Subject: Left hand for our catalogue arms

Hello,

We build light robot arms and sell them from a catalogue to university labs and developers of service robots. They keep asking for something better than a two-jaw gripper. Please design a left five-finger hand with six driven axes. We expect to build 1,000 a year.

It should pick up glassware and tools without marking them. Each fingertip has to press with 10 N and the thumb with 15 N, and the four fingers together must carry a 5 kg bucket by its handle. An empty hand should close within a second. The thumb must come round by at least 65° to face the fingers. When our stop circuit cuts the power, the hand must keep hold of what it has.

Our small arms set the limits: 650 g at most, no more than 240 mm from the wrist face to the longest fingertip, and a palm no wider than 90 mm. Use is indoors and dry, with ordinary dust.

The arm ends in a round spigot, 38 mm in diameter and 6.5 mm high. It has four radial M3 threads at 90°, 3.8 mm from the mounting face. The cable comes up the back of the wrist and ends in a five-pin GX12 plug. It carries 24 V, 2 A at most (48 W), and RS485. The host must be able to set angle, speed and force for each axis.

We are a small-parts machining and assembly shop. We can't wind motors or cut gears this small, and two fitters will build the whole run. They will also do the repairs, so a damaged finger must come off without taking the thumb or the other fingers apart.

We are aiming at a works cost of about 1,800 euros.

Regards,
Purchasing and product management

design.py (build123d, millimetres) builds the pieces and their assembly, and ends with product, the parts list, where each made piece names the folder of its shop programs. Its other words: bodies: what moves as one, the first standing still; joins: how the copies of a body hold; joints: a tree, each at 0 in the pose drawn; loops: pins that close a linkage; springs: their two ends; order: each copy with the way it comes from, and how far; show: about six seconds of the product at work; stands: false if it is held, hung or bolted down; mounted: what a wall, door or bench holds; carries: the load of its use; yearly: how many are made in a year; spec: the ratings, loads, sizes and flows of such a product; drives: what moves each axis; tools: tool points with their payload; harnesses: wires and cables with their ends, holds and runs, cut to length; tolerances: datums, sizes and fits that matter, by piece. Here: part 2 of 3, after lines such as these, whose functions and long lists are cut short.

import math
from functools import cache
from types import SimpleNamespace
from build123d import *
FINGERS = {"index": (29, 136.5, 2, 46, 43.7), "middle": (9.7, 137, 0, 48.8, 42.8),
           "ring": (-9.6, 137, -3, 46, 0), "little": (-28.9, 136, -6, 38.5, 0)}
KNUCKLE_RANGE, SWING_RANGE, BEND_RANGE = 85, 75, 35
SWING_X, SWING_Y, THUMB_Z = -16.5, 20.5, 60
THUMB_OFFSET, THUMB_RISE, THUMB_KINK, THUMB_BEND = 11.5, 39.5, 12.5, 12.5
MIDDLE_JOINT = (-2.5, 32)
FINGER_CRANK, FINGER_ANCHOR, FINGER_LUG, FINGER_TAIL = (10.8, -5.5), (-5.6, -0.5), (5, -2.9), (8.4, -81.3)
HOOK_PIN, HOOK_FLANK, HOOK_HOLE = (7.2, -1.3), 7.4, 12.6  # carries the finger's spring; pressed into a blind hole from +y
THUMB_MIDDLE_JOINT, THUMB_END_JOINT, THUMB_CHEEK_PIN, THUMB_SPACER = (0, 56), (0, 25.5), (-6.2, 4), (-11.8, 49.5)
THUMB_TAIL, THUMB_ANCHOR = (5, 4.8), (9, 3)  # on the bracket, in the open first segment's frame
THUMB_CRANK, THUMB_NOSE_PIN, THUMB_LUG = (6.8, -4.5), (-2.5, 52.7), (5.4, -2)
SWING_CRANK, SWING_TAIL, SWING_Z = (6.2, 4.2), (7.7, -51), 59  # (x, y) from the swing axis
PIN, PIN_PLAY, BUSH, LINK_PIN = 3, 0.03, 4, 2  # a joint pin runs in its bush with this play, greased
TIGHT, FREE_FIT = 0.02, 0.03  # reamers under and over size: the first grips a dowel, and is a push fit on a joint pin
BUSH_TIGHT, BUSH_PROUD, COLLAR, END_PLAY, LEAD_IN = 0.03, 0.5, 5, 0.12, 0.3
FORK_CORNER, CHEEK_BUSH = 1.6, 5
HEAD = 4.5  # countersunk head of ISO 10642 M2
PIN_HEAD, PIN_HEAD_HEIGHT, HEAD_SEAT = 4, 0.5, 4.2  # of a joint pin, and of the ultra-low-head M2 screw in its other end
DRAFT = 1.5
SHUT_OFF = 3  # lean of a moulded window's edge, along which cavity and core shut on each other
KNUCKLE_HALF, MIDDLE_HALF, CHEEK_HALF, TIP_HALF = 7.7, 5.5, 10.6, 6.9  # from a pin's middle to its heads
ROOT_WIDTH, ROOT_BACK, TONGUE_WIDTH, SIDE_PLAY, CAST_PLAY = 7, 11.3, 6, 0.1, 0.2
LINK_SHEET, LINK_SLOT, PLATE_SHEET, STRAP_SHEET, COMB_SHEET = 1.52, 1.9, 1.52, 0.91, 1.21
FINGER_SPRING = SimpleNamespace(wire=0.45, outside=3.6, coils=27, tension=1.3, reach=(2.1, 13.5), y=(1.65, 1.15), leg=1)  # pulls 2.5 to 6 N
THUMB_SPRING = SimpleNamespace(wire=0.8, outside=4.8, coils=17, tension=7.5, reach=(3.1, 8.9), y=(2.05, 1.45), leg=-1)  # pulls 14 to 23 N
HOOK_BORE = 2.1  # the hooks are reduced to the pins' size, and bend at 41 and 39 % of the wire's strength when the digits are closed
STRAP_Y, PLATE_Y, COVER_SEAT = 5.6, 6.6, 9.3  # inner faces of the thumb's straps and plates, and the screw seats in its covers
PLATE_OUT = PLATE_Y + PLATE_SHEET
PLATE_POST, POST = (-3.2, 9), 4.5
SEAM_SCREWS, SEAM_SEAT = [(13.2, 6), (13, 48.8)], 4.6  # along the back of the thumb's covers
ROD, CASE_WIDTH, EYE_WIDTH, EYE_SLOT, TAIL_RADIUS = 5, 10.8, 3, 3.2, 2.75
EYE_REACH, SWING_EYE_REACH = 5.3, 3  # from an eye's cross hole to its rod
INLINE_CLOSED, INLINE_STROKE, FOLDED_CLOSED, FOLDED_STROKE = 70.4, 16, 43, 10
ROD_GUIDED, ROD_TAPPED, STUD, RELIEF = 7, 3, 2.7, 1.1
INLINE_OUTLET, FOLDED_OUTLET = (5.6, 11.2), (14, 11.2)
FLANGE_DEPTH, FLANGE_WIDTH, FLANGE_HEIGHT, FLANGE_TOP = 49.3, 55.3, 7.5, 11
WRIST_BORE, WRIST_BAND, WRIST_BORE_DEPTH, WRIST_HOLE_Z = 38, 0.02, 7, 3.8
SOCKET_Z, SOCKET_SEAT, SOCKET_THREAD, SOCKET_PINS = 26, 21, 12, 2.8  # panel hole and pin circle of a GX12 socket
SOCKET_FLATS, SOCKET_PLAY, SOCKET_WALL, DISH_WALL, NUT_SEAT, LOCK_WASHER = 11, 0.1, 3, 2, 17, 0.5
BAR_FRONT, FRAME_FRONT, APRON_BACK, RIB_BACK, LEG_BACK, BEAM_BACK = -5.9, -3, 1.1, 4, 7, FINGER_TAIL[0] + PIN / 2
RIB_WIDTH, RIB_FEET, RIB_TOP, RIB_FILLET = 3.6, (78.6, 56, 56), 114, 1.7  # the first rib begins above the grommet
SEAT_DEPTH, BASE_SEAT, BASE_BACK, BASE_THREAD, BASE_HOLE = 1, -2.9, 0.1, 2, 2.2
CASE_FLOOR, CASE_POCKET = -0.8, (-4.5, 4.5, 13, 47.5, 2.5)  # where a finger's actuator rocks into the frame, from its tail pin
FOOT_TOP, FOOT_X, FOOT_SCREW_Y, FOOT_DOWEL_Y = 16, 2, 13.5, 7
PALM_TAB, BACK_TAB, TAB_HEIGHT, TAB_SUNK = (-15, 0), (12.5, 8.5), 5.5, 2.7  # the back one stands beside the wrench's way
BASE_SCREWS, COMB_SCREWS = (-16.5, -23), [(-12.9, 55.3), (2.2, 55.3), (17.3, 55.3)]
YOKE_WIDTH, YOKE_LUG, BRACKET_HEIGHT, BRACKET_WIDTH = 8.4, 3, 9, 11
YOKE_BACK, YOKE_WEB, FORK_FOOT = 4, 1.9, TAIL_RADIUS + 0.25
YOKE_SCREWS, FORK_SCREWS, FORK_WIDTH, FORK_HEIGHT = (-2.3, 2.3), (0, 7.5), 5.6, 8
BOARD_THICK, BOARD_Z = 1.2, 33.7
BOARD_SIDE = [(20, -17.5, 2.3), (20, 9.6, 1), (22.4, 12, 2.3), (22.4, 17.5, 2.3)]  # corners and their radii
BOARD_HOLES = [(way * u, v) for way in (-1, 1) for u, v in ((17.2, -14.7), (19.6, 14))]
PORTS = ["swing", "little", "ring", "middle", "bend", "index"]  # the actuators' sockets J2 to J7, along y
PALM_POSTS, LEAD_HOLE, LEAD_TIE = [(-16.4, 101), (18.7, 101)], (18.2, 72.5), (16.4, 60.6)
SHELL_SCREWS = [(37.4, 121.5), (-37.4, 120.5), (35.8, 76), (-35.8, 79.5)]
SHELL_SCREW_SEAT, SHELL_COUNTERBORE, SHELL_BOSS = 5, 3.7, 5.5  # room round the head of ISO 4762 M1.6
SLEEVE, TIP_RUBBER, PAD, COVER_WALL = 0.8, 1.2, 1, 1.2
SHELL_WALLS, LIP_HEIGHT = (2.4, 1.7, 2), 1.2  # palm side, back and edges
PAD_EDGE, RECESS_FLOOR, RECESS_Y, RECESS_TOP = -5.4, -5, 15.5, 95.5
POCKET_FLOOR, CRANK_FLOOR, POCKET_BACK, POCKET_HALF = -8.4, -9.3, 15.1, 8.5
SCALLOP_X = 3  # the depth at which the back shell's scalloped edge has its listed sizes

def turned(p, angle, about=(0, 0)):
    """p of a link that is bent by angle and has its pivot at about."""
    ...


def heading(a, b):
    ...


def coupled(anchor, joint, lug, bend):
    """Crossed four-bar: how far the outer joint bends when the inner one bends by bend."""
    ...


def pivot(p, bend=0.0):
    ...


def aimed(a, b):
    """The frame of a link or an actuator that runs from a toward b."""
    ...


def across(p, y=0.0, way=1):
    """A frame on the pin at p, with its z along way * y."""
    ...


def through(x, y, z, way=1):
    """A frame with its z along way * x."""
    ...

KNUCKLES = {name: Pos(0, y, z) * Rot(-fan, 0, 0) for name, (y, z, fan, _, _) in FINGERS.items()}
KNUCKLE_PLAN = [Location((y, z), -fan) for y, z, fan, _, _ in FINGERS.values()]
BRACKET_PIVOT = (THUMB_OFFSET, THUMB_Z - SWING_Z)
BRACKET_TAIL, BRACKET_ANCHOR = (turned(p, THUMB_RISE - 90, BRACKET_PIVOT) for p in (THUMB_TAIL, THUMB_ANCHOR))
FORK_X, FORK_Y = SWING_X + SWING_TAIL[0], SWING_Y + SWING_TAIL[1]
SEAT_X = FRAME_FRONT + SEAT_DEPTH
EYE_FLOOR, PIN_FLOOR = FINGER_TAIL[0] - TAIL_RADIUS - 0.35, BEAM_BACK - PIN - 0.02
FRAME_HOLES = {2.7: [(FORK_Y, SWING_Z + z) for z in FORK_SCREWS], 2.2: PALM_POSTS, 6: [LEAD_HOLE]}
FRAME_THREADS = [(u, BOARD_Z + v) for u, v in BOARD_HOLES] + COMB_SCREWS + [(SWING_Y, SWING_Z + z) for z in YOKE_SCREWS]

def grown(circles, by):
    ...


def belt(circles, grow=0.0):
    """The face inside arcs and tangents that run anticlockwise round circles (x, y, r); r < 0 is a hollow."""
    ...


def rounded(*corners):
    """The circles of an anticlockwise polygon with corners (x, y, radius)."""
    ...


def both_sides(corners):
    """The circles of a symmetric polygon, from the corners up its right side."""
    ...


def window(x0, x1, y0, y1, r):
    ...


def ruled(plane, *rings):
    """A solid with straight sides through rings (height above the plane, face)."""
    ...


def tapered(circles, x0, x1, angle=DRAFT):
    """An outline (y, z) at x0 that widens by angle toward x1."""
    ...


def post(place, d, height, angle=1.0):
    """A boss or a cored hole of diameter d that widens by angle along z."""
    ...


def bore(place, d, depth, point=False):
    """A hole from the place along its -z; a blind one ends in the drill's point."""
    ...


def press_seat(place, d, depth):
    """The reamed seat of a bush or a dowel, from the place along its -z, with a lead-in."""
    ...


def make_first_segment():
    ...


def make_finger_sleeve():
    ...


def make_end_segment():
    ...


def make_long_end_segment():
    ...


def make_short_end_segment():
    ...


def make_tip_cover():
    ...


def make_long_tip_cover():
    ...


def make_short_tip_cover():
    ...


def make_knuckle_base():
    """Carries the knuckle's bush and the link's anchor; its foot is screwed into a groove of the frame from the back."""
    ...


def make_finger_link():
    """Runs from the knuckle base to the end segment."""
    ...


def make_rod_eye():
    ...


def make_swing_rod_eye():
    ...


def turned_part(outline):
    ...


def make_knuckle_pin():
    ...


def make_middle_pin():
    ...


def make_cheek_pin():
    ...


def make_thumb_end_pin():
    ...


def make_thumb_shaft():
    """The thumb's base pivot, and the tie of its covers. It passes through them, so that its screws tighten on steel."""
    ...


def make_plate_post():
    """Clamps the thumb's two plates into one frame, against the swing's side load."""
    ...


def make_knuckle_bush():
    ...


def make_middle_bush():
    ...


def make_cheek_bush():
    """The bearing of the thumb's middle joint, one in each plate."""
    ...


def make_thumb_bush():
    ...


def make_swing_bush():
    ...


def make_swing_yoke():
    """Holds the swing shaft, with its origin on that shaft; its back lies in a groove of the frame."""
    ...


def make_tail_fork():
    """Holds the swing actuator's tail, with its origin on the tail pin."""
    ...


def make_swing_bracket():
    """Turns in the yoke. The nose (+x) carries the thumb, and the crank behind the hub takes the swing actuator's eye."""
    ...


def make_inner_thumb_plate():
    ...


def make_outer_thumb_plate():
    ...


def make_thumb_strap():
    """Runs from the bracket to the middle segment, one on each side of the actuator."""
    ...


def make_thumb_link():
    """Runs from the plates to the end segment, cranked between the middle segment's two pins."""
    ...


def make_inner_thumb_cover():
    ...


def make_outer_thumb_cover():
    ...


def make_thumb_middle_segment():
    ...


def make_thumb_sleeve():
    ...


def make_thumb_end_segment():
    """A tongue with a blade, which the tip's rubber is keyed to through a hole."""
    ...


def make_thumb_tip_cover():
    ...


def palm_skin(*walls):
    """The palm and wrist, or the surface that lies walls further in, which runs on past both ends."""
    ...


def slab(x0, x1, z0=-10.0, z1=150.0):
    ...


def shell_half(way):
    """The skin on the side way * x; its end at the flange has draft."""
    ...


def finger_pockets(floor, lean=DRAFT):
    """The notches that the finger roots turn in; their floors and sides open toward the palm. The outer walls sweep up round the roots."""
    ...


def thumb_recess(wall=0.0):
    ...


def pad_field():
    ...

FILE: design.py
@cache
def palm_outside():
    """The palm shell, solid, as the cavity forms it."""
    bevel = belt(rounded((-20, 120, 0), (-8.5, 132.6, 3), (1, 134.8, 0), (1, 150, 0), (-20, 150, 0)))
    with BuildPart() as part:
        add(shell_half(-1))
        add(pad_field() - palm_skin(PAD), mode=Mode.SUBTRACT)
        add(thumb_recess(), mode=Mode.SUBTRACT)
        add(finger_pockets(POCKET_FLOOR, SHUT_OFF), mode=Mode.SUBTRACT)
        extrude(Plane.XZ * bevel, 50, both=True, mode=Mode.SUBTRACT)
    return part.part


def shell_tab(x, y):
    """A shelf on the flange, which a screw from below draws down."""
    way = math.copysign(1, x)
    return tapered(window(y - 2.4, y + 2.4, FLANGE_TOP + 0.05, FLANGE_TOP + TAB_HEIGHT, 0.6), x - way * 3, way * 28, 0.5)


def palm_lip():
    """Stands in the back shell's rebate along both edges."""
    return (palm_skin(PAD) & slab(0, LIP_HEIGHT, 14, 116)) - [post(through(-1, y, z), 7, 4) for y, z in SHELL_SCREWS]


@cache
def palm_hollow():
    """What the core takes out of the palm shell: the room, the thumb's window, the knuckles' notches and the inserts' holes."""
    deck = rounded((-50, 0, 2), (50, 0, 2), (50, 124.6, 2), (10, 126.2, 20), (-12, 126, 20), (-50, 122.6, 2))
    with BuildPart() as room:
        add(palm_skin(*SHELL_WALLS) & tapered(deck, -30, 3, 1))
        add(thumb_recess(1.5), mode=Mode.SUBTRACT)
        add([post(through(0, y, z, -1), 5, 12, DRAFT) for y, z in SHELL_SCREWS], mode=Mode.SUBTRACT)
        add([shell_tab(*PALM_TAB), *(post(through(FRAME_FRONT, y, z, -1), 5.6, 9, 3) for y, z in PALM_POSTS)], mode=Mode.SUBTRACT)
    notches = [place * tapered(window(-3.8, 3.8, -14, -5, 0.5), -7.2, 3) for place in KNUCKLES.values()]
    inserts = [bore(through(0.5, y, z), 2.6, 4.1) for y, z in SHELL_SCREWS]
    inserts += [bore(through(FRAME_FRONT + 0.5, y, z), 3, 4.7) for y, z in PALM_POSTS]
    return [room.part, tapered(window(RECESS_Y - 4.7, 29, 51, 77, 1.5), -15.8, -2), *notches, *inserts]


def palm_moulding():
    with BuildPart() as part:
        add(palm_outside())
        add(palm_lip())
        room, *openings = palm_hollow()
        add(room, mode=Mode.SUBTRACT)
        add(openings, mode=Mode.SUBTRACT)
    return part.part


def make_palm_shell():
    with BuildPart() as part:
        add(palm_moulding())
        add(bore(Pos(*PALM_TAB, FLANGE_TOP + TAB_HEIGHT + 0.5), 1.7, TAB_HEIGHT + 1), mode=Mode.SUBTRACT)
    return part.part


def make_palm_pad():
    with BuildPart() as part:
        add(palm_skin() & pad_field())
        add(palm_skin(PAD), mode=Mode.SUBTRACT)
    return part.part


def socket_dish(wall=0.0):
    return post(through(SOCKET_SEAT - wall, 0, SOCKET_Z), 18 + wall, 8, 56)


def above_scallops():
    """All that lies above the back shell's top edge."""
    scallops = rounded((-50, 128, 2), (-38, 131.5, 5), (-29, 137, 9), (-19.3, 134.2, 3), (-9.6, 138, 9), (0, 134.4, 3),
                       (9.7, 138, 9), (19.3, 134.4, 3), (29, 138, 9), (38, 133, 5), (50, 131, 2), (50, 150, 2), (-50, 150, 2))
    return tapered(grown(scallops, -(SCALLOP_X + 1) * math.tan(math.radians(SHUT_OFF))), -1, 22, SHUT_OFF)


@cache
def back_outside():
    """The back shell, solid, as the cavity forms it."""
    groove = tapered(window(-50, 50, 53.2, 53.8, 0.2), 9, 22) - palm_skin(0.4)
    with BuildPart() as part:
        add(shell_half(1))
        add(above_scallops(), mode=Mode.SUBTRACT)
        add([socket_dish(), groove], mode=Mode.SUBTRACT)
        add([post(through(SHELL_SCREW_SEAT, y, z), SHELL_COUNTERBORE, 12) for y, z in SHELL_SCREWS], mode=Mode.SUBTRACT)
    return part.part


def case_relief(name):
    """Thins the back shell where the corner of an outer finger's actuator rocks toward it."""
    half, case = CASE_WIDTH / 2, aimed(FINGER_TAIL, (math.hypot(*FINGER_CRANK), 0))
    corner = rounded((-6, -half - 0.3, 1.5), (half, -half, 2.8), (half, half, 2.8), (-6, half + 0.3, 1.5))
    steps = (3, 1.5, 0.35), (7, 0, 0.35), (46, 0, 0.35), (50, 0, -0.6), (71, 0, -0.6), (73, 1.5, -0.6)
    rings = [(z, Pos(-back, 0) * belt(corner, grow)) for z, back, grow in steps]
    return KNUCKLES[name] * case * ruled(Plane.XY, *rings)


@cache
def back_hollow():
    """What the core takes out of the back shell: the room, the rebate, the finger notches and the holes."""
    deck = both_sides([(50, 0, 2), (50, 121, 2), (36.5, 121, 1), (36.5, 131.7, 1)])
    with BuildPart() as room:
        add(palm_skin(*SHELL_WALLS) & tapered(deck, 30, -3, 1))
        add(palm_skin(PAD - 0.1) & slab(-2, LIP_HEIGHT + 0.2, 13.5, 116.5))
        add([case_relief("index"), case_relief("little")])
        add([post(through(0, y, z), SHELL_BOSS, 18) for y, z in SHELL_SCREWS], mode=Mode.SUBTRACT)
        add([socket_dish(DISH_WALL), post(through(SOCKET_SEAT - SOCKET_WALL, 0, SOCKET_Z), NUT_SEAT, 2, 30)], mode=Mode.SUBTRACT)
        add(shell_tab(*BACK_TAB), mode=Mode.SUBTRACT)
    holes = [post(through(SHELL_SCREW_SEAT + 0.5, y, z, -1), 1.8, 7) for y, z in SHELL_SCREWS]
    mouth, flat = SOCKET_SEAT + 0.5, (SOCKET_FLATS + SOCKET_PLAY) / 2
    flats = tapered(window(-flat, flat, SOCKET_Z - 8, SOCKET_Z + 8, 1), mouth, mouth - 4, 0.5)
    return [room.part, *finger_pockets(CRANK_FLOOR), post(through(mouth, 0, SOCKET_Z, -1), SOCKET_THREAD + SOCKET_PLAY, 4) & flats, *holes]


def back_moulding():
    with BuildPart() as part:
        add(back_outside())
        room, *openings = back_hollow()
        add(room, mode=Mode.SUBTRACT)
        add(openings, mode=Mode.SUBTRACT)
    return part.part


def make_back_shell():
    with BuildPart() as part:
        add(back_moulding())
        add(bore(Pos(*BACK_TAB, FLANGE_TOP + TAB_HEIGHT + 0.5), 1.7, TAB_HEIGHT + 1), mode=Mode.SUBTRACT)
    return part.part


# ---------------------------------------------------------------- flange, frame and board
def oval(depth, width):
    """An oval of four arcs, longer along y."""
    a, b = depth / 2, width / 2
    shift = (b - a) / (2 - math.sqrt(2))
    x, y = turned((b - shift, 0), 45, (0, shift))
    stops = [(x, -y), (a, 0), (x, y), (0, b), (-x, y), (-a, 0), (-x, -y), (0, -b), (x, -y)]
    return Face(Wire([Edge.make_three_point_arc(*stops[k:k + 3]) for k in (0, 2, 4, 6)]))


def make_wrist_flange():
    with BuildPart() as part:
        extrude(oval(FLANGE_DEPTH, FLANGE_WIDTH), FLANGE_HEIGHT)
        extrude(oval(FLANGE_DEPTH - 4.7, FLANGE_WIDTH - 4.1), FLANGE_TOP)  # spigot inside the shells
        add(bore(Pos(0, 0, WRIST_BORE_DEPTH), WRIST_BORE, WRIST_BORE_DEPTH), mode=Mode.SUBTRACT)
        levels = part.edges().group_by(Axis.Z)
        chamfer(levels[0] + levels[-1], LEAD_IN)
        with Locations(*(Rot(0, 0, 90 * k) * through((FLANGE_WIDTH if k % 2 else FLANGE_DEPTH) / 2, 0, WRIST_HOLE_Z) for k in range(4))):
            CounterBoreHole(1.75, 3, 2.5, 10)
        with Locations(*(Pos(FOOT_X, way * FOOT_SCREW_Y, WRIST_BORE_DEPTH) * Rot(180, 0, 0) for way in (-1, 1))):
            CounterSinkHole(1.7, 3.35, 5, 90)
        with Locations(*(Pos(*p, WRIST_BORE_DEPTH) * Rot(180, 0, 0) for p in (PALM_TAB, BACK_TAB))):
            CounterBoreHole(1.2, 2.25, TAB_SUNK, 5)
        add([press_seat(Pos(FOOT_X, way * FOOT_DOWEL_Y, FLANGE_TOP), LINK_PIN - TIGHT, 5) for way in (-1, 1)], mode=Mode.SUBTRACT)
    return part.part


def ribs():
    """The frame's three ribs, midway between the fingers' actuators, which they stiffen it against."""
    def midway(pair, z):
        return sum(y + (z - top) * math.tan(math.radians(fan)) for y, top, fan, *_ in pair) / 2, z, RIB_WIDTH / 2

    sizes = list(FINGERS.values())
    return [belt([midway(pair, foot), midway(pair, RIB_TOP)]) for pair, foot in zip(zip(sizes, sizes[1:]), RIB_FEET)]


def ribbed(step):
    """The outline of a step of the frame with the ribs that run out of it, blended for the cutter."""
    with BuildSketch() as plan:
        add([belt(step), *ribs()])
        fillet([v for v in plan.vertices() if v.Y < LEAD_HOLE[1] and any(rib.distance_to(v) < 0.01 for rib in ribs())], RIB_FILLET)
    return plan.sketch


def make_palm_frame():
    """A ribbed plate with a bar for the knuckles, a beam for the actuators' tails, and two legs with the board's rebate."""
    tail, side = FINGER_TAIL[1], -27.8
    outline = rounded((-23, FLANGE_TOP, 0), (23, FLANGE_TOP, 0), (23, 42.3, 4), (33, 56.5, 2), (33, 125, 2), (-10, 125.5, 2),
                      (-32.6, 123.5, 2), (-32.6, 108, 4), (-28, 70.5, 3.3), (-34.5, 70.5, 1), (-34.5, 55.8, 2),
                      (-27.5, 49.3, 4), (-23, 42.3, 4))
    beam = rounded((side, 50.5, 0), (40, 50.5, 0), (40, 58.3, 0), (2.2, 59.3, 0), (-13, 59.1, 0), (side, 57.8, 1))
    apron = rounded((-40, 40, 0), (40, 40, 0), (40, 64, 0), (side, 64, 4), (side, 71, 1), (-40, 71, 0))
    opening = both_sides([(14.3, FOOT_TOP, 2.5), (14.3, 21.9, 2.5), (20.2, 21.9, 2.5), (20.2, 43, 2.5), (16.8, 46, 2), (16.8, 51.4, 2.5)])
    steps = [(ribbed(apron), APRON_BACK), (ribbed(beam), RIB_BACK), (belt(window(side, 40, 0, 53, 0)), LEG_BACK), (belt(beam), BEAM_BACK)]
    with BuildPart() as part:
        add([slab(FRAME_FRONT, 0), slab(BAR_FRONT, 0, 107)])
        for shape, back in steps:
            extrude(Plane.YZ * shape, back)
        extrude(Plane.YZ * belt(outline), 10, both=True, mode=Mode.INTERSECT)
        extrude(Plane.YZ * Pos(0, BOARD_Z) * belt(both_sides(BOARD_SIDE), 0.2), 10, mode=Mode.SUBTRACT)
        extrude(Plane.YZ * belt(opening), 10, both=True, mode=Mode.SUBTRACT)
        # Per finger: a pocket for the actuator's case, a groove for the knuckle base, a slot for the tail eye and a bed for the tail pin
        pocket = Pos(0, tail) * belt(window(*CASE_POCKET))
        extrude([Plane.YZ.offset(CASE_FLOOR) * place * pocket for place in KNUCKLE_PLAN], -CASE_FLOOR, mode=Mode.SUBTRACT)
        for floor, seat in ((BASE_SEAT, window(-ROOT_WIDTH / 2 - 0.03, ROOT_WIDTH / 2 + 0.03, -28.2, -5, 1.7)),
                            (EYE_FLOOR, window(-EYE_SLOT / 2, EYE_SLOT / 2, tail - 7.5, tail + 8, 1.3)),
                            (PIN_FLOOR, window(-5.1, 5.1, tail - PIN / 2 - 0.02, tail + PIN / 2 + 0.02, 1.3))):
            extrude([Plane.YZ.offset(floor) * place * belt(seat) for place in KNUCKLE_PLAN], 15, mode=Mode.SUBTRACT)
        for y, width, top in ((SWING_Y, YOKE_WIDTH, 68.5), (FORK_Y, FORK_WIDTH, 73)):
            seat = window(y - width / 2 - 0.03, y + width / 2 + 0.03, 49.5, top, 1.7)
            extrude(Plane.YZ.offset(SEAT_X) * belt(seat), -5, mode=Mode.SUBTRACT)
        add([bore(place * through(0, 0, z), BASE_THREAD, 10) for place in KNUCKLES.values() for z in BASE_SCREWS], mode=Mode.SUBTRACT)
        for d, places in (FRAME_HOLES | {2: FRAME_THREADS}).items():
            add([bore(through(10, *p), d, 20) for p in places], mode=Mode.SUBTRACT)
        for y, d in ((FOOT_SCREW_Y, 3), (FOOT_DOWEL_Y, LINK_PIN + FREE_FIT)):
            add([bore(Pos(FOOT_X, way * y, FOOT_TOP + 1), d, 7) for way in (-1, 1)], mode=Mode.SUBTRACT)
    return part.part


def make_tail_comb():
    """Shuts the four tail pins in their beds, and has a tongue that the thumb's lead is tied to."""
    with BuildPart() as part:
        with BuildSketch():
            add(belt(window(-26, 29.6, 51.3, 58, 1.5)))
            with Locations(LEAD_TIE):
                add(belt(both_sides([(1, -3, 0), (1, 1.4, 0.2), (1.8, 1.4, 0.4), (1.8, 2.8, 0.4)])))
            with Locations(*(place * Pos(0, FINGER_TAIL[1] + 2.4) for place in KNUCKLE_PLAN)):
                RectangleRounded(3.6, 10, 0.3, mode=Mode.SUBTRACT)
            with Locations(*COMB_SCREWS):
                Circle(1.1, mode=Mode.SUBTRACT)
        extrude(amount=COMB_SHEET)
    return part.part


def make_main_board():
    """24 V to 8 V converter, current sensor, controller, RS485 with its TVS array and six fused actuator sockets."""
    with BuildPart() as part:
        with BuildSketch():
            add(belt(both_sides(BOARD_SIDE)))
            with Locations(*BOARD_HOLES):
                Circle(1.1, mode=Mode.SUBTRACT)
        extrude(amount=BOARD_THICK)
    return part.part


# ---------------------------------------------------------------- bought parts
def actuator_tail(length):
    """The force cell and the tail's eye."""
    with BuildPart() as part:
        extrude(Plane.XZ * belt([(0, 0, TAIL_RADIUS), (2, 4.5, 0), (-2, 4.5, 0)]), EYE_WIDTH / 2, both=True)
        add(bore(Pos(0, 0, length), 8, length - 4))
        add(bore(across((0, 0), 2), PIN + FREE_FIT, 4), mode=Mode.SUBTRACT)
    return part.part


def make_finger_actuator():
    """In-line case, 10.8 x 13.2 x 62: motor and driver under the ribs, then the reducer, and the screw in the nose."""
    half, front = CASE_WIDTH / 2, INLINE_CLOSED - 0.5
    rear, body, nose = front - 62, window(-half, 7.8, -half, half, 2.8), window(-4.4, 6.4, -4.2, 4.2, 1.8)
    with BuildPart() as part:
        add(ruled(Plane.XY, (rear, belt(body)), (rear + 36.5, belt(body)), (rear + 39, belt(nose)), (front, belt(nose))))
        ring = belt(body, 1) - belt(body, -0.4)
        extrude([Pos(0, 0, rear + 8.2 + 2.1 * k) * ring for k in range(7)], 0.9, dir=(0, 0, 1), mode=Mode.SUBTRACT)
        with Locations((INLINE_OUTLET[0] + 1, 0, rear)):
            Box(6.4, 12, 8, mode=Mode.SUBTRACT)
        add([actuator_tail(rear), bore(Pos(INLINE_OUTLET[0], 0, rear + 4), 3.2, rear + 4 - INLINE_OUTLET[1])])
        add(bore(Pos(0, 0, INLINE_CLOSED), ROD + 0.06, INLINE_STROKE + ROD_GUIDED + 0.1), mode=Mode.SUBTRACT)
    return part.part


def folded_actuator(clocking):
    """Folded case, 10.8 x 24.8: the motor lies beside the screw, turned about it by clocking."""
    half, rear, front = CASE_WIDTH / 2, 8, FOLDED_CLOSED - 3
    body, floor = window(-half, 19.4, -half, half, 3.5), Location((0, 0, rear), (0, 0, clocking))
    with BuildPart() as part:
        extrude(floor * belt(body), front - rear)
        ring = belt(body, 1) - belt(body, -0.4)
        extrude([floor * Pos(0, 0, 14 + 2.1 * k) * ring for k in range(6)], 0.9, dir=(0, 0, 1), mode=Mode.SUBTRACT)
        with Locations(floor * Pos(FOLDED_OUTLET[0], 0, 0)):
            Box(14, 12, 8, mode=Mode.SUBTRACT)
        add([actuator_tail(rear), bore(floor * Pos(FOLDED_OUTLET[0], 0, 4), 4, rear + 4 - FOLDED_OUTLET[1]),
             bore(Pos(0, 0, FOLDED_CLOSED - 0.5), 7, 2.5)])
        add(bore(Pos(0, 0, FOLDED_CLOSED), ROD + 0.06, FOLDED_STROKE + ROD_GUIDED + 0.1), mode=Mode.SUBTRACT)
    return part.part


def make_thumb_actuator():
    return folded_actuator(0)


def make_swing_actuator():
    """Ordered with its tail eye set a quarter turn round."""
    return folded_actuator(90)


def push_rod(stroke):
    """An actuator's push rod, with its end at z = 0."""
    length = stroke + ROD_GUIDED
    return turned_part([(0, -ROD_TAPPED), (1.5, -ROD_TAPPED), (1.5, 0), (ROD / 2, 0), (ROD / 2, -length), (0, -length)])


def make_finger_rod():
    return push_rod(INLINE_STROKE)


def make_thumb_rod():
    return push_rod(FOLDED_STROKE)


def make_socket():
    """GX12 panel plug with five pins, a key in its mouth and two flats on its panel thread; its collar bears on z = 0."""
    with BuildPart() as part:
        add(turned_part([(0, 1.5), (4.9, 1.5), (4.9, 7), (5.7, 7), (6, 6.7), (6, 1.5), (7.5, 1.5), (7.5, 0), (6, 0), (6, -6), (0, -6)]))
        with Locations((0, 0, -1)), PolarLocations(SOCKET_PINS, 5):
            Cylinder(0.5, 14)
        with Locations((-4.9, 0, 4)):
            Cylinder(0.7, 5)
        with Locations(*((0, way * (SOCKET_FLATS / 2 + 1), -3) for way in (-1, 1))):
            Box(SOCKET_THREAD, 2, 6, mode=Mode.SUBTRACT)
    return part.part


def make_lock_washer():
    """With inside teeth, drawn pressed flat."""
    with BuildPart() as part:
        with BuildSketch():
            Circle(7.75)
            Circle(SOCKET_THREAD / 2 + 0.1, mode=Mode.SUBTRACT)
            with PolarLocations(SOCKET_THREAD / 2, 12):
                Rectangle(1.6, 1.2, mode=Mode.SUBTRACT)
        extrude(amount=LOCK_WASHER)
    return part.part


def make_socket_nut():
    with BuildPart() as part:
        with BuildSketch():
            RegularPolygon(7.5, 6, major_radius=False, rotation=30)
            Circle(SOCKET_THREAD / 2, mode=Mode.SUBTRACT)
        extrude(amount=2.5)
    return part.part


def make_grommet():
    """Lines the hole that the thumb's lead slides in."""
    return turned_part([(2, 0.8), (3.8, 0.8), (3.8, 0), (3, 0), (3, FRAME_FRONT), (3.8, FRAME_FRONT), (3.8, FRAME_FRONT - 0.8),
                        (2, FRAME_FRONT - 0.8)])


def screw(d, length, head, height, key):
    """With a hexagon socket; a head without height is countersunk."""
    top = [(0, height), (head / 2 - 0.15, height), (head / 2, height - 0.15), (head / 2, 0), (d / 2, 0)]
    if not height:
        top = [(0, 0), (head / 2, 0), (d / 2, (d - head) / 2)]
    with BuildPart() as part:
        add(turned_part(top + [(d / 2, 0.12 * d - length), (0.38 * d, -length), (0, -length)]))
        with BuildSketch(Plane.XY.offset(height)):
            RegularPolygon(key / 2, 6, major_radius=False)
        extrude(amount=-0.45 * d, mode=Mode.SUBTRACT)
    return part.part


def tapping_screw(d, length, head, height):
    """With a pan head and a cross recess."""
    with BuildPart() as part:
        add(turned_part([(0, height), (head / 3, height), (head / 2, 0.6 * height), (head / 2, 0), (d / 2, 0),
                         (d / 2, 0.8 * d - length), (0.2, -length), (0, -length)]))
        with Locations((0, 0, height)), PolarLocations(0, 2, angular_range=180):
            Box(d, d / 4, height, mode=Mode.SUBTRACT)
    return part.part


def extension_spring(size, span):
    """Hooked over two link pins, at z = 0 and z = span."""
    wire, r, coil = size.wire, size.leg * (HOOK_BORE + size.wire) / 2, size.leg * (size.outside - size.wire - 0.1) / 2
    with BuildPart() as part:
        with BuildSketch(Plane.XY.offset(size.reach[0])):
            Circle(size.outside / 2)
            Circle(size.outside / 2 - wire, mode=Mode.SUBTRACT)
        extrude(amount=span - sum(size.reach))
        for pin, way, reach in zip((0, span), (-1, 1), size.reach):
            centre, root = pin + way * (LINK_PIN - HOOK_BORE) / 2, pin - way * (reach + wire)
            with BuildLine(Plane.XZ) as hook:
                Line((-r, pin - way * 0.6), (-r, centre))
                ThreePointArc((-r, centre), (0, centre + way * abs(r)), (r, centre))
                TangentArc((r, centre), (coil, root), tangent=(0, -way))
            with BuildSketch(Plane((-r, 0, pin - way * 0.6))):
                Circle(wire / 2)
            sweep(path=hook.line)
    return part.part


def dowel(d, length):
    with BuildPart() as part:
        Cylinder(d / 2, length, align=(Align.CENTER, Align.CENTER, Align.MIN))
        chamfer(part.edges().filter_by(GeomType.CIRCLE), d / 10)
    return part.part


def insert(d):
    return turned_part([(d / 2, 0), (d / 2 + 0.5, 0), (d / 2 + 0.5, -3), (d / 2, -3)])


# ---------------------------------------------------------------- where the links stand
def hooked(spring, root, lug):
    """The frame and the length of a spring between the frames of two pins."""
    a, b = ((pin * Pos(0, y)).position for pin, y in zip((root, lug), spring.y))
    return {"spring": Plane(a, x_dir=root.y_axis.direction.cross(b - a), z_dir=b - a).location, "span": (b - a).length}

def finger_frames(name):
    base, bend = KNUCKLES[name], FINGERS[name][4]
    curl = coupled(FINGER_ANCHOR, MIDDLE_JOINT, FINGER_LUG, bend)
    crank, lug = turned(FINGER_CRANK, bend), turned(turned(FINGER_LUG, curl, MIDDLE_JOINT), bend)
    first, case = base * pivot((0, 0), bend), base * aimed(FINGER_TAIL, crank) * Rot(0, 0, 180)
    end = first * pivot(MIDDLE_JOINT, curl)
    return SimpleNamespace(base=base, first=first, end=end, link=base * aimed(FINGER_ANCHOR, lug),
                           case=case, eye=case * Pos(0, 0, math.dist(FINGER_TAIL, crank)),
                           **hooked(FINGER_SPRING, first * pivot(HOOK_PIN), end * pivot(FINGER_LUG)))


def thumb_frames():
    yoke = Pos(SWING_X, SWING_Y, SWING_Z)
    bracket = yoke * Rot(0, 0, 180)
    base = bracket * pivot(BRACKET_PIVOT, THUMB_RISE - 90)
    curl = coupled(THUMB_ANCHOR, THUMB_MIDDLE_JOINT, turned(THUMB_CHEEK_PIN, THUMB_KINK), THUMB_BEND)
    nose = turned((THUMB_NOSE_PIN[0], THUMB_NOSE_PIN[1] - THUMB_MIDDLE_JOINT[1]), -THUMB_KINK)
    tip = coupled(nose, THUMB_END_JOINT, THUMB_LUG, curl)
    crank, cheek, lug = (turned(p, THUMB_KINK + curl, THUMB_MIDDLE_JOINT)
                         for p in (THUMB_CRANK, THUMB_CHEEK_PIN, turned(THUMB_LUG, tip, THUMB_END_JOINT)))
    first = base * pivot((0, 0), THUMB_BEND)
    middle = first * pivot(THUMB_MIDDLE_JOINT, THUMB_KINK + curl)
    end = middle * pivot(THUMB_END_JOINT, tip)
    case = base * aimed(THUMB_TAIL, turned(crank, THUMB_BEND)) * Rot(0, 0, 180)
    swing_case = yoke * Location(SWING_TAIL, heading(SWING_TAIL, SWING_CRANK) + 90) * Rot(90, 0, 0)
    return SimpleNamespace(yoke=yoke, bracket=bracket, first=first, middle=middle, end=end,
                           strap=base * aimed(THUMB_ANCHOR, turned(cheek, THUMB_BEND)), link=first * aimed(THUMB_NOSE_PIN, lug),
                           case=case, eye=case * Pos(0, 0, math.dist(THUMB_TAIL, turned(crank, THUMB_BEND))),
                           swing_case=swing_case, swing_eye=swing_case * Pos(0, 0, math.dist(SWING_TAIL, SWING_CRANK)),
                           **hooked(THUMB_SPRING, middle * pivot(THUMB_CRANK), end * pivot(THUMB_LUG)))


fingers, thumb = [finger_frames(name) for name in FINGERS], thumb_frames()
index, middle, ring, little = fingers
eyes = [f.eye for f in fingers] + [thumb.eye]
# Each barrel pin's frame and half length. The screws' heads lie on the little finger's side.
barrels = ([(f.first * across((0, 0)), KNUCKLE_HALF) for f in fingers] + [(f.end * across((0, 0)), MIDDLE_HALF) for f in fingers]
           + [(thumb.middle * across(p, way=-1), half)
              for p, half in (((0, 0), CHEEK_HALF), (THUMB_CHEEK_PIN, CHEEK_HALF), (THUMB_END_JOINT, TIP_HALF))]
           + [(thumb.bracket * across(BRACKET_TAIL, way=-1), MIDDLE_HALF)])
FROM_BELOW, SOCKET_CUPS = Rot(180, 0, 0), through(SOCKET_SEAT - 8, 0, SOCKET_Z)
BOARD_PLACE = Plane.YZ.location * Pos(0, BOARD_Z)

if __name__ == "__main__":
    base, first, sleeve, link = make_knuckle_base(), make_first_segment(), make_finger_sleeve(), make_finger_link()
    end, tip, eye, rod, actuator = make_end_segment(), make_tip_cover(), make_rod_eye(), make_finger_rod(), make_finger_actuator()
    knuckle_pin, middle_pin, cheek_pin = make_knuckle_pin(), make_middle_pin(), make_cheek_pin()
    knuckle_bush, middle_bush, cheek_bush = make_knuckle_bush(), make_middle_bush(), make_cheek_bush()
    thumb_rod, strap, shaft, tapping = make_thumb_rod(), make_thumb_strap(), make_thumb_shaft(), tapping_screw(2.2, 6.5, 4.2, 1.8)
    pin_screw, seam_screw = screw(2, 4, PIN_HEAD, PIN_HEAD_HEIGHT, 1.3), tapping_screw(1.4, 8, 2.6, 0.9)
    post_screw, base_screw, flange_screw = screw(2, 5, HEAD, 0, 1.3), screw(BASE_THREAD, 6, HEAD, 0, 1.3), screw(3, 8, 6.7, 0, 2)
    board_screw, yoke_screw, palm_screw = (screw(2, length, 3.8, 2, 1.5) for length in (4, 5, 10))
    fork_screw, shell_screw = screw(2.5, 6, 4.5, 2.5, 2), screw(1.6, 8, 3, 1.6, 1.5)
    cover_screw, comb_screw = (screw(2, length, 4, 1.1, 1.3) for length in (3, 5))
    assembly = Compound(children=[
        Location() * make_palm_frame(),  # Palm frame-1
        Location() * make_wrist_flange(),  # Wrist flange-1
        Location() * make_palm_shell(),  # Palm shell-1
        Location() * make_back_shell(),  # Back shell-1
        Location() * make_palm_pad(),  # Palm pad-1
        Plane.YZ.offset(BEAM_BACK).location * make_tail_comb(),  # Tail comb-1
        BOARD_PLACE * make_main_board(),  # Main board-1
        through(SOCKET_SEAT, 0, SOCKET_Z) * make_socket(),  # Socket-1
        through(SOCKET_SEAT - SOCKET_WALL, 0, SOCKET_Z, -1) * make_lock_washer(),  # Lock washer-1
        through(SOCKET_SEAT - SOCKET_WALL - LOCK_WASHER, 0, SOCKET_Z, -1) * make_socket_nut(),  # Socket nut-1
        through(0, *LEAD_HOLE) * make_grommet(),  # Grommet-1
        *[f.base * base for f in fingers],  # Knuckle base
        *[f.first * first for f in fingers],  # First segment
        *[f.first * sleeve for f in fingers],  # Finger sleeve
        *[f.link * link for f in fingers],  # Finger link
        *[f.end * end for f in (index, ring)],  # End segment
        *[f.end * tip for f in (index, ring)],  # Tip cover
        middle.end * make_long_end_segment(),  # Long end segment-1
        middle.end * make_long_tip_cover(),  # Long tip cover-1
        little.end * make_short_end_segment(),  # Short end segment-1
        little.end * make_short_tip_cover(),  # Short tip cover-1
        *[f.case * actuator for f in fingers],  # Finger actuator
        thumb.case * make_thumb_actuator(),  # Thumb actuator-1
        thumb.swing_case * make_swing_actuator(),  # Swing actuator-1
        *[place * Pos(0, 0, -EYE_REACH) * rod for place in eyes[:4]],  # Finger actuator rod
        thumb.eye * Pos(0, 0, -EYE_REACH) * thumb_rod,  # Thumb actuator rod-1
        thumb.swing_eye * Pos(0, 0, -SWING_EYE_REACH) * thumb_rod,  # Swing actuator rod-1
        *[place * eye for place in eyes],  # Rod eye
        thumb.swing_eye * make_swing_rod_eye(),  # Swing rod eye-1
        thumb.yoke * make_swing_yoke(),  # Swing yoke-1
        thumb.yoke * Pos(SWING_TAIL) * make_tail_fork(),  # Tail fork-1
        thumb.bracket * make_swing_bracket(),  # Swing bracket-1
        thumb.first * Pos(0, PLATE_Y + PLATE_SHEET / 2) * make_inner_thumb_plate(),  # Inner thumb plate-1
        thumb.first * Pos(0, -PLATE_Y - PLATE_SHEET / 2) * make_outer_thumb_plate(),  # Outer thumb plate-1
        thumb.first * across(PLATE_POST) * make_plate_post(),  # Plate post-1
        *[thumb.first * across(PLATE_POST, way * PLATE_OUT, way) * post_screw for way in (-1, 1)],  # Post screw
        *[thumb.strap * Pos(0, way * (STRAP_Y + STRAP_SHEET / 2)) * strap for way in (-1, 1)],  # Thumb strap
        thumb.link * make_thumb_link(),  # Thumb link-1
        thumb.first * make_inner_thumb_cover(),  # Inner thumb cover-1
        thumb.first * make_outer_thumb_cover(),  # Outer thumb cover-1
        thumb.middle * make_thumb_middle_segment(),  # Thumb middle segment-1
        thumb.middle * make_thumb_sleeve(),  # Thumb sleeve-1
        thumb.end * make_thumb_end_segment(),  # Thumb end segment-1
        thumb.end * make_thumb_tip_cover(),  # Thumb tip cover-1
        *[place * knuckle_pin for place, _ in barrels[:4]],  # Knuckle pin
        *[place * middle_pin for place, _ in barrels[4:8] + barrels[11:]],  # Middle pin
        *[place * cheek_pin for place, _ in barrels[8:10]],  # Cheek pin
        barrels[10][0] * make_thumb_end_pin(),  # Thumb end pin-1
        *[place * FROM_BELOW * Pos(0, 0, half - PIN_HEAD_HEIGHT) * pin_screw for place, half in barrels],  # Pin screw
        *[thumb.first * across(p) * shaft for p in ((0, 0), THUMB_SPACER)],  # Thumb shaft
        *[place * across((0, 0)) * knuckle_bush for place in [f.base for f in fingers] + [thumb.end]],  # Knuckle bush
        *[f.end * across((0, 0)) * middle_bush for f in fingers],  # Middle bush
        *[thumb.first * across(THUMB_MIDDLE_JOINT, way * (PLATE_OUT + BUSH_PROUD - CHEEK_BUSH / 2), way) * cheek_bush for way in (-1, 1)],  # Cheek bush
        thumb.first * across((0, 0), way=-1) * make_thumb_bush(),  # Thumb bush-1
        thumb.bracket * make_swing_bush(),  # Swing bush-1
        *[f.spring * extension_spring(FINGER_SPRING, f.span) for f in (ring, little)],  # Finger spring
        index.spring * extension_spring(FINGER_SPRING, index.span),  # Index spring-1
        middle.spring * extension_spring(FINGER_SPRING, middle.span),  # Middle spring-1
        thumb.spring * extension_spring(THUMB_SPRING, thumb.span),  # Thumb spring-1
        *[f.end * across(FINGER_LUG, -3) * dowel(2, 6) for f in fingers],  # Lug pin
        *[place * dowel(2, 6) for place in [f.link * across((0, 0), -3) for f in fingers] + [thumb.end * across(THUMB_LUG, -3)]],  # Link pin
        *[f.eye * across((0, 0), -6) * dowel(2, 12) for f in fingers],  # Crank pin
        thumb.eye * across((0, 0), -7) * dowel(2, 14),  # Thumb crank pin-1
        *[f.first * across(HOOK_PIN, HOOK_FLANK - HOOK_HOLE) * dowel(2, 12) for f in fingers],  # Hook pin
        *[place * across((0, 0), -4) * dowel(3, 8) for place in [f.case for f in fingers] + [thumb.swing_case]],  # Tail pin
        thumb.strap * across((0, 0), -8) * dowel(2, 16),  # Strap pin-1
        thumb.link * across((0, 0), -8) * dowel(2, 16),  # Nose pin-1
        thumb.swing_eye * across((0, 0), -4) * dowel(2, 8),  # Swing crank pin-1
        thumb.yoke * Pos(0, 0, -7) * dowel(3, 14),  # Swing shaft-1
        *[Pos(FOOT_X, way * FOOT_DOWEL_Y, FLANGE_TOP - 3) * dowel(2, 6) for way in (-1, 1)],  # Flange dowel
        *[Pos(FOOT_X, way * FOOT_SCREW_Y, WRIST_BORE_DEPTH) * FROM_BELOW * flange_screw for way in (-1, 1)],  # Flange screw
        *[Pos(*p, WRIST_BORE_DEPTH + TAB_SUNK) * FROM_BELOW * tapping for p in (PALM_TAB, BACK_TAB)],  # Tab screw
        *[f.base * through(BASE_BACK, 0, z) * base_screw for f in fingers for z in BASE_SCREWS],  # Base screw
        *[through(BEAM_BACK + COMB_SHEET, *p) * comb_screw for p in COMB_SCREWS],  # Comb screw
        *[through(SEAT_X - YOKE_WEB, SWING_Y, SWING_Z + z, -1) * yoke_screw for z in YOKE_SCREWS],  # Yoke screw
        *[through(APRON_BACK, FORK_Y, SWING_Z + z) * fork_screw for z in FORK_SCREWS],  # Fork screw
        *[BOARD_PLACE * Pos(*p, BOARD_THICK) * board_screw for p in BOARD_HOLES],  # Board screw
        *[through(RIB_BACK, *p) * palm_screw for p in PALM_POSTS],  # Palm screw
        *[through(FRAME_FRONT, *p) * insert(2) for p in PALM_POSTS],  # Palm insert
        *[through(SHELL_SCREW_SEAT, *p) * shell_screw for p in SHELL_SCREWS],  # Shell screw
        *[through(0, *p) * insert(1.6) for p in SHELL_SCREWS],  # Shell insert
        *[thumb.first * across(p, way * COVER_SEAT, way) * cover_screw for way in (-1, 1) for p in ((0, 0), THUMB_SPACER)],  # Cover screw
        *[thumb.first * across(p, -SEAM_SEAT, -1) * seam_screw for p in SEAM_SCREWS],  # Seam screw
    ])


# ---------------------------------------------------------------- the product
def spot(place, x=0.0, y=0.0, z=0.0):
    return list((place * Pos(x, y, z)).position)


def way_of(place, x=0.0, y=0.0, z=0.0):
    return list((place * Pos(x, y, z)).position - place.position)


def copies(name, *numbers):
    return [f"{name}-{k}" for k in numbers]


def hinge(name, on, moves, place, **more):
    return {"name": name, "type": "hinge", "on": on, "moves": moves, "at": spot(place), "axis": way_of(place, y=-1), **more}


def loop(a, b, place):
    return {"between": [a, b], "at": spot(place), "axis": way_of(place, y=-1)}


def actuator_joints(name, on, case):
    """The case rocks on its tail pin, and the rod slides in it."""
    return [hinge(f"{name} rock", on, f"{name} case", case),
            {"name": f"{name} stroke", "type": "slide", "on": f"{name} case", "moves": f"{name} rod",
             "at": spot(case, z=FOLDED_CLOSED), "axis": way_of(case, z=1)}]


def put(names, source=None, travel=20, **more):
    names = [names] if isinstance(names, str) else names
    return {"put": names, **({"from": source, "travel": travel} if source else {}), **more}


def made(material, finish, *names):
    return {name: {"folder": name.lower().replace(" ", "_"), "material": material, "finish": finish} for name in names}


def bought(what, *names, **more):
    return {name: {"bought": what, **more} for name in names}


def thread(d, pitch, start, stop, male=False):
    return {"male": male, "d": d, "pitch": pitch, "from": [0, 0, start], "to": [0, 0, stop]}


BACK, FRONT, UP, DOWN, THUMB_SIDE, LITTLE_SIDE = [1, 0, 0], [-1, 0, 0], [0, 0, 1], [0, 0, -1], [0, 1, 0], [0, -1, 0]
PLATES = ["Outer thumb plate-1", "Inner thumb plate-1"]
ENDS = [("End segment-1", "Tip cover-1"), ("Long end segment-1", "Long tip cover-1"),
        ("End segment-2", "Tip cover-2"), ("Short end segment-1", "Short tip cover-1")]
SPRINGS = ["Index spring-1", "Middle spring-1", "Finger spring-1", "Finger spring-2"]
# Every actuator has the slowest gearing: case, stroke, grams, working force, stall force, free speed
ACTUATORS = {"Finger actuator": ("in-line", INLINE_STROKE, 33, 70, 100, 18), "Thumb actuator": ("folded", FOLDED_STROKE, 32, 105, 150, 13),
             "Swing actuator": ("folded, tail eye turned", FOLDED_STROKE, 32, 105, 150, 13)}
ROD_GRAMS, THUMB_TRAVEL, SHEAR_MODULUS = 2.5, 9.9, 79300
# At stall, less the spring, open / in the pinch / closed: index and ring 10.7 / 11.6 / 10.8 N, the long middle finger 10.1 / 10.9 / 10.2,
# the thumb 15.2 / 16.7 / 22.3. A stall lasts only until the lead screw holds the grip; the working force gives 0.7 of these.
FINGER_FORCE, THUMB_FORCE, PAYLOAD = 10, 15, 5
PADS = [(cover, f.end * Pos(-8, 0, size[3] - 10), FINGER_FORCE) for (_, cover), f, size in zip(ENDS, fingers, FINGERS.values())]
PADS.append(("Thumb tip cover-1", thumb.end * Pos(-7, 0, 14), THUMB_FORCE))


def actuator_parts(unit):
    case, stroke, grams, push, _, speed = ACTUATORS[unit]
    what = f"micro linear servo actuator with force sensor, {case}, 8 V 2 A, {stroke} mm stroke, {push} N, {speed} mm/s"
    return (bought(what, unit, finish="aluminium", material="aluminium", grams=grams - ROD_GRAMS)
            | bought(what, f"{unit} rod", finish="stainless steel", material="steel", grams=ROD_GRAMS,
                     threads=[thread(3, 0.5, 0, -ROD_TAPPED)]))


def hard_dowel(size, *names):
    return bought(f"hardened dowel pin ISO 8734 {size}", *names, finish="steel", material="steel")


def low_screw(length, name, head="extra-low", finish="stainless steel"):
    return bought(f"{head}-head socket screw M2x{length}", name, finish=finish, material="steel",
                  threads=[thread(2, 0.4, 0, -length, male=True)])


def hook_spring(size, *names):
    free = sum(size.reach) + (size.coils + 1) * size.wire + LINK_PIN
    rate = SHEAR_MODULUS * size.wire ** 4 / (8 * (size.outside - size.wire) ** 3 * size.coils)
    return bought(f"extension spring, music wire {size.wire}, {size.outside} outside, {size.coils} coils, hooks reduced to {HOOK_BORE} inside, "
                  f"free length {free:.1f}, {rate:.2f} N/mm, initial tension {size.tension} N", *names, finish="steel", material="spring steel")


def pulls(copy, inner, outer, digit):
    return {"copy": copy, "from": [inner, spot(digit.spring)], "to": [outer, spot(digit.spring, z=digit.span)]}


def rod_travel(tail, crank, angle):
    return abs(math.dist(tail, turned(crank, angle)) - math.dist(tail, crank))


def drive(joint, unit, k, travel, sweep):
    *_, push, stall, speed = ACTUATORS[unit]
    arm = travel / math.radians(sweep)
    return {"joint": joint, "by": [f"{unit}-{k}", f"{unit} rod-{k}"], "rated": round(push * arm / 1000, 2),
            "peak": round(stall * arm / 1000, 2), "speed": round(math.degrees(speed / arm)), "brake": True}


# The shell, palm and cover screws lie in the mouldings, and are fitted dry: they come with a nylon locking patch.
bodies, joints, loops, joins, drives, springs, finger_groups, fitting = {"palm": ["Palm frame-1"]}, [], [], [], [], [], [], {}
for k, (name, f, (segment, cover), spring) in enumerate(zip(FINGERS, fingers, ENDS, SPRINGS), 1):
    bend, side, other_side = FINGERS[name][4], way_of(f.base, y=1), way_of(f.base, y=-1)
    bodies |= {f"{name} first": [f"First segment-{k}", f"Finger sleeve-{k}", f"Knuckle pin-{k}", f"Middle pin-{k}",
                                 f"Crank pin-{k}", f"Hook pin-{k}", *copies("Pin screw", k, k + 4)],
               f"{name} end": [segment, cover, f"Middle bush-{k}", f"Lug pin-{k}"], f"{name} link": [f"Finger link-{k}"],
               f"{name} case": [f"Finger actuator-{k}"], f"{name} rod": [f"Finger actuator rod-{k}", f"Rod eye-{k}"]}
    joints += [hinge(name, "palm", f"{name} first", f.first, range=[-bend, KNUCKLE_RANGE - bend]),
               hinge(f"{name} curl", f"{name} first", f"{name} end", f.end),
               hinge(f"{name} anchor", "palm", f"{name} link", f.link), *actuator_joints(name, "palm", f.case)]
    loops += [loop(f"{name} link", f"{name} end", f.end * pivot(FINGER_LUG)), loop(f"{name} rod", f"{name} first", f.eye)]
    joins += [[f"Finger sleeve-{k}", f"First segment-{k}", "overmould"], [cover, segment, "overmould"],
              [f"Knuckle bush-{k}", f"Knuckle base-{k}", "press"], [f"Link pin-{k}", f"Knuckle base-{k}", "press"],
              [f"Middle bush-{k}", segment, "press"], [f"Lug pin-{k}", segment, "press"],
              [f"Crank pin-{k}", f"First segment-{k}", "press"], [f"Hook pin-{k}", f"First segment-{k}", "press"]]
    drives.append(drive(name, "Finger actuator", k, rod_travel(FINGER_TAIL, FINGER_CRANK, KNUCKLE_RANGE), KNUCKLE_RANGE))
    springs.append(pulls(spring, f"{name} first", f"{name} end", f))
    # A bent finger bares the lug's pin hole behind its ear; on a straight one the first segment is slid down the link.
    slid = {} if bend else {"aside": dict.fromkeys([f"First segment-{k}", f"Finger sleeve-{k}"], way_of(f.first, x=0.1, z=-3.9))}
    finger_groups += [
        {"group": f"{name} root", "steps": [put(f"First segment-{k}"), put(f"Finger sleeve-{k}", in_place="poured")]},
        {"group": f"{name} tip", "steps": [put(segment), put(cover, in_place="poured"), put(f"Middle bush-{k}", side)]},
        {"group": f"{name} drive", "steps": [put([f"Finger actuator-{k}", f"Finger actuator rod-{k}"]),
                                             put(f"Rod eye-{k}", way_of(f.case, z=1)), put(f"Tail pin-{k}", side)]},
        {"group": name, "steps": [
            put(f"Knuckle base-{k}"), put(f"Knuckle bush-{k}", side), put(f"Finger link-{k}", FRONT), put(f"Link pin-{k}", side),
            put(f"@{name} root", way_of(f.first, z=1), 45), put(spring, way_of(f.spring, z=-1), 45),
            put(f"@{name} tip", way_of(f.first, z=1)),
            put(f"Lug pin-{k}", other_side, **slid),
            put([f"Knuckle pin-{k}", f"Middle pin-{k}"], side), put(copies("Pin screw", k, k + 4), other_side),
            put(f"Hook pin-{k}", side)]}]
    # To change a finger, the back shell and the comb come off, and its actuator swings up on the crank pin to bare the base's screws
    fitting[name] = [put(f"@{name}", BACK, 90), put(copies("Base screw", 2 * k - 1, 2 * k), BACK),
                     put(f"@{name} drive", BACK), put(f"Crank pin-{k}", side)]

along_thumb = way_of(thumb.middle, z=1)
thumb_slid = dict.fromkeys(["Thumb middle segment-1", "Thumb sleeve-1"], way_of(thumb.middle, z=-3.2))
thumb_groups = [
    {"group": "thumb root", "steps": [put("Thumb middle segment-1"), put("Thumb sleeve-1", in_place="poured")]},
    {"group": "thumb tip", "steps": [put("Thumb end segment-1"), put("Thumb tip cover-1", way_of(thumb.end, z=1)),
                                     put("Knuckle bush-5", LITTLE_SIDE)]},
    {"group": "bend drive", "steps": [put(["Thumb actuator-1", "Thumb actuator rod-1"]), put("Rod eye-5", way_of(thumb.case, z=1))]},
    {"group": "bracket", "steps": [put("Swing bracket-1"), put("Swing bush-1", UP), put("Thumb bush-1", THUMB_SIDE)]},
    {"group": "swing drive", "steps": [
        put(["Swing actuator-1", "Swing actuator rod-1"]), put("Swing rod eye-1", way_of(thumb.swing_case, z=1)), put("Tail fork-1", BACK),
        put("Tail pin-5", DOWN), put("@bracket", FRONT), put("Swing crank pin-1", UP)]},
    {"group": "inner plate", "steps": [put(PLATES[1]), put("Cheek bush-2", LITTLE_SIDE)]},
    {"group": "thumb", "steps": [
        put(PLATES[0]), put("Cheek bush-1", THUMB_SIDE), put("Nose pin-1", LITTLE_SIDE), put("Thumb link-1", LITTLE_SIDE),
        put("Plate post-1", LITTLE_SIDE), put("Post screw-1", THUMB_SIDE), put("@inner plate", LITTLE_SIDE), put("Post screw-2", LITTLE_SIDE),
        put("@thumb root", along_thumb, 40), put("Thumb spring-1", way_of(thumb.spring, z=-1), 40), put("@thumb tip", along_thumb),
        put("Link pin-5", THUMB_SIDE, aside=thumb_slid), put(["Cheek pin-1", "Thumb end pin-1"], THUMB_SIDE, 25),
        put(copies("Pin screw", 9, 11), LITTLE_SIDE),
        put("@bend drive", path=[way_of(thumb.case, z=-4), way_of(thumb.first, x=40)]), put("Thumb crank pin-1", THUMB_SIDE)]}]


def lead(name, actuator, outlet, after, way, cover="twisted", holds=None, **plug):
    """An actuator's own lead, cut to length, from its outlet along the way to its socket."""
    cores = [("GND", "AWG26 silicone black", 2), (f"+8V_{name.upper()}", "AWG26 silicone red", 2),
             (f"TX_{name.upper()}", "AWG28 silicone yellow", 0.01), (f"RX_{name.upper()}", "AWG28 silicone blue", 0.01)]
    return {"name": f"{name.capitalize()} lead", "after": after, "holds": holds or {},
            "runs": [{"via": ["unit", LEAD_LENGTHS[name], *way, "plug"], "cover": cover}],
            "ends": {"unit": {"on": actuator, "by": "lead", "at": spot(outlet), "out": way_of(outlet, z=-1),
                              "pins": {str(k + 1): spot(outlet, *turned((0.7, 0), 45 + 90 * k)) for k in range(4)}},
                     "plug": {"board": "Main board-1", "ref": f"J{PORTS.index(name) + 2}", "keyed": "by a numbered sleeve", **plug}},
            "wires": [[net, f"plug.{k}", f"unit.{k}", wire, amps] for k, (net, wire, amps) in enumerate(cores, 1)]}


# Supply rails
#   24 V, 2 A peak: the arm's supply, through Socket-1, the inlet harness, J1, a 3 A fuse, the diode D1 and then the shunt R6.
#   8 V, 5 A: converter U1, through a 3 A fuse each to J2 - J7. An actuator stalls on 2 A; its JST PA plug and its lead bear the fuse's 3 A.
#     The controller reads the shunt through U5 and keeps the sum under 5 A: the digits close together on 0.25 A each, and are
#     then tightened to stall two at a time, while the lead screws of the others hold their force without current.
#   3.3 V, 0.15 A: regulator U4, for the controller U2 and the RS485 transceiver U3.
# The bus comes in with the supply, and is clamped beside J1 by the TVS array D4.
# Each actuator holds its own motor driver, position sensor and force cell, and is reached by its own lead:
#   swing J2, little J3, ring J4, middle J5, thumb bend J6, index J7.
# There is no stop input: the arm's stop cuts the 24 V, and the lead screws keep the grip.
LEAD_LENGTHS = {"index": 38, "middle": 36, "ring": 36, "little": 38, "swing": 66, "bend": 60}
# A finger's lead rises beside its force cell and passes over the comb: points from the tail pin, and the side for each finger
LEAD_WAY, LEAD_SIDES = [(-5.4, 1.5, 7.3), (-3.2, 4.7, 6), (1.8, 6.3, 5.6), (5.4, 6.3, 1)], (-1, -1, 1, 1)
INLET_WIRES = [("GND", "black", 1), ("+24V", "red", 2), ("A", "yellow", 0.05), ("B", "green", 0.05), ("GND", "black", 1)]
harnesses = [
    *(lead(name, f"Finger actuator-{k}", f.case * pivot(INLINE_OUTLET), "Board screw-4",
           [spot(f.base * pivot(FINGER_TAIL), x, side * y, z) for x, y, z in LEAD_WAY])
      for k, (name, f, side) in enumerate(zip(FINGERS, fingers, LEAD_SIDES), 1)),
    lead("swing", "Swing actuator-1", thumb.swing_case * Pos(0, *FOLDED_OUTLET), "Board screw-4",
         [[-5, -30.5, 73], [3, -31, 72], [8, -30, 64], [12.6, -24, 56], [13.5, -17, 49]]),
    lead("bend", "Thumb actuator-1", thumb.case * pivot(FOLDED_OUTLET), "Strap pin-1",
         [[-20, SWING_Y, 71], [-1.5, *LEAD_HOLE], [8.5, LEAD_HOLE[0], 71], [12.5, 17.6, 65], "relief", 21, [13.6, 13, 54]], cover="braid",
         holds={"relief": {"tie": "Tail comb-1", "at": [BEAM_BACK + COMB_SHEET + 1.5, *LEAD_TIE], "along": [0, -0.3, -1]}},
         fitted_in_place=True),
    {"name": "Inlet", "after": "Cover screw-2",
     "ends": {"plug": {"board": "Main board-1", "ref": "J1"},
              "socket": {"on": "Socket-1", "by": "solder", "at": spot(SOCKET_CUPS), "out": FRONT,
                         "pins": {str(k + 1): spot(SOCKET_CUPS, *turned((SOCKET_PINS, 0), 72 * k)) for k in range(5)}}},
     # Glued to the shell beside the socket, so that lifting the shell pulls on no solder cup
     "holds": {"relief": {"by": "glue", "on": "Back shell-1", "at": [16, 14, 27], "along": [0.35, 0, -1]}},
     "runs": [{"via": ["plug", 62, [15, -13, 25], [10, -15, 33], [6, -4, 36], [10, 10, 37], "relief", 34, [11, 15, 20.5], [5, 7, 23], "socket"],
               "cover": "twisted"}],
     "wires": [[net, f"plug.{k}", f"socket.{k}", f"AWG26 silicone {colour}", amps] for k, (net, colour, amps) in enumerate(INLET_WIRES, 1)]}]

product = {
    "name": "Five-finger dexterous hand, left, six driven axes",
    "yearly": 1000,
    "pieces": {
        **made("aluminium 6061-T6", "aluminium", "Palm frame", "Wrist flange", "Swing yoke", "Swing bracket",
               "Tail fork", "Thumb end segment"),
        **made("PC-ABS", "#f4f3f5 plastic", "Palm shell", "Back shell"),
        **made("PC-ABS", "#29282b plastic", "Inner thumb cover", "Outer thumb cover"),
        **made("aluminium A380", "#f4f3f5 paint", "First segment", "End segment", "Long end segment", "Short end segment",
               "Thumb middle segment"),
        **made("rubber NBR", "black rubber", "Palm pad"),
        **made("silicone", "black rubber", "Finger sleeve", "Tip cover", "Long tip cover", "Short tip cover", "Thumb sleeve",
               "Thumb tip cover"),
        **made("stainless steel 304", "stainless steel", "Thumb link", "Tail comb"),
        **made("stainless spring steel 301", "stainless steel", "Finger link"), **made("steel C45", "nickel", "Thumb strap"),
        **made("aluminium 7075-T6", "aluminium", "Inner thumb plate", "Outer thumb plate"),
        **made("stainless steel 303", "stainless steel", "Rod eye", "Swing rod eye"),
        **made("alloy steel 42CrMo4", "blackened steel", "Knuckle base", "Knuckle pin", "Middle pin", "Cheek pin", "Thumb end pin", "Thumb shaft",
               "Plate post"),
        **made("phosphor bronze", "bronze", "Knuckle bush", "Middle bush", "Cheek bush", "Thumb bush", "Swing bush"),
        **made("FR4", "green", "Main board"),
        **actuator_parts("Finger actuator"), **actuator_parts("Thumb actuator"), **actuator_parts("Swing actuator"),
        **bought(f"GX12 panel connector, 5 pins, 5 A, {SOCKET_FLATS} across its flats", "Socket", finish="nickel", inside="black plastic", material="brass", grams=6,
                 threads=[thread(12, 1, 0, -6, male=True)]),
        **bought("panel nut M12x1", "Socket nut", finish="nickel", material="brass", threads=[thread(12, 1, 0, 2.5)]),
        **bought(f"internal-tooth panel lock washer 12.2 x 15.5 x {LOCK_WASHER}", "Lock washer", finish="nickel", material="spring steel"),
        **bought("rubber grommet, bore 4, for a 6 mm hole in a 3 mm wall", "Grommet", finish="black rubber", material="rubber"),
        **hook_spring(FINGER_SPRING, "Finger spring", "Index spring", "Middle spring"), **hook_spring(THUMB_SPRING, "Thumb spring"),
        **hard_dowel("2x6", "Lug pin", "Link pin", "Flange dowel"), **hard_dowel("2x8", "Swing crank pin"),
        **hard_dowel("2x12", "Crank pin", "Hook pin"), **hard_dowel("2x14", "Thumb crank pin"), **hard_dowel("2x16", "Strap pin", "Nose pin"),
        **hard_dowel("3x8", "Tail pin"), **hard_dowel("3x14", "Swing shaft"),
        **bought("ISO10642 M2x5", "Post screw", finish="blackened steel"), **low_screw(4, "Pin screw", "ultra-low", "blackened steel"),
        **bought("pan-head tapping screw for plastics 1.4x8", "Seam screw", finish="nickel", material="steel",
                 threads=[thread(1.4, -0.45, 0, -8, male=True)]),
        **bought("ISO10642 M2x6", "Base screw"), **bought("ISO10642 M3x8", "Flange screw"),
        **bought("ISO4762 M2x4", "Board screw"), **bought("ISO4762 M2x5", "Yoke screw"), **bought("ISO4762 M2x10", "Palm screw"),
        **bought("ISO4762 M2.5x6", "Fork screw"),
        **bought("ISO4762 M1.6x8", "Shell screw", finish="blackened steel"), **bought("TAPPING 2.2x6.5", "Tab screw"),
        **low_screw(3, "Cover screw"), **low_screw(5, "Comb screw"),
        **bought("INSERT M2x3", "Palm insert"), **bought("INSERT M1.6x3", "Shell insert")},
    "bodies": bodies | {
        "thumb bracket": ["Swing bracket-1", "Swing bush-1", "Thumb bush-1", "Middle pin-5", "Pin screw-12", "Strap pin-1",
                          "Swing crank pin-1"],
        "thumb first": [*PLATES, "Plate post-1", *copies("Post screw", 1, 2), *copies("Thumb shaft", 1, 2), "Nose pin-1",
                        "Inner thumb cover-1", "Outer thumb cover-1", *copies("Cover screw", 1, 2, 3, 4),
                        *copies("Cheek bush", 1, 2), *copies("Seam screw", 1, 2)],
        "thumb middle": ["Thumb middle segment-1", "Thumb sleeve-1", *copies("Cheek pin", 1, 2), "Thumb end pin-1",
                         *copies("Pin screw", 9, 10, 11), "Thumb crank pin-1"],
        "thumb end": ["Thumb end segment-1", "Thumb tip cover-1", "Knuckle bush-5", "Link pin-5"],
        "outer strap": ["Thumb strap-1"], "inner strap": ["Thumb strap-2"], "thumb link": ["Thumb link-1"],
        "bend case": ["Thumb actuator-1"], "bend rod": ["Thumb actuator rod-1", "Rod eye-5"],
        "swing case": ["Swing actuator-1"], "swing rod": ["Swing actuator rod-1", "Swing rod eye-1"]},
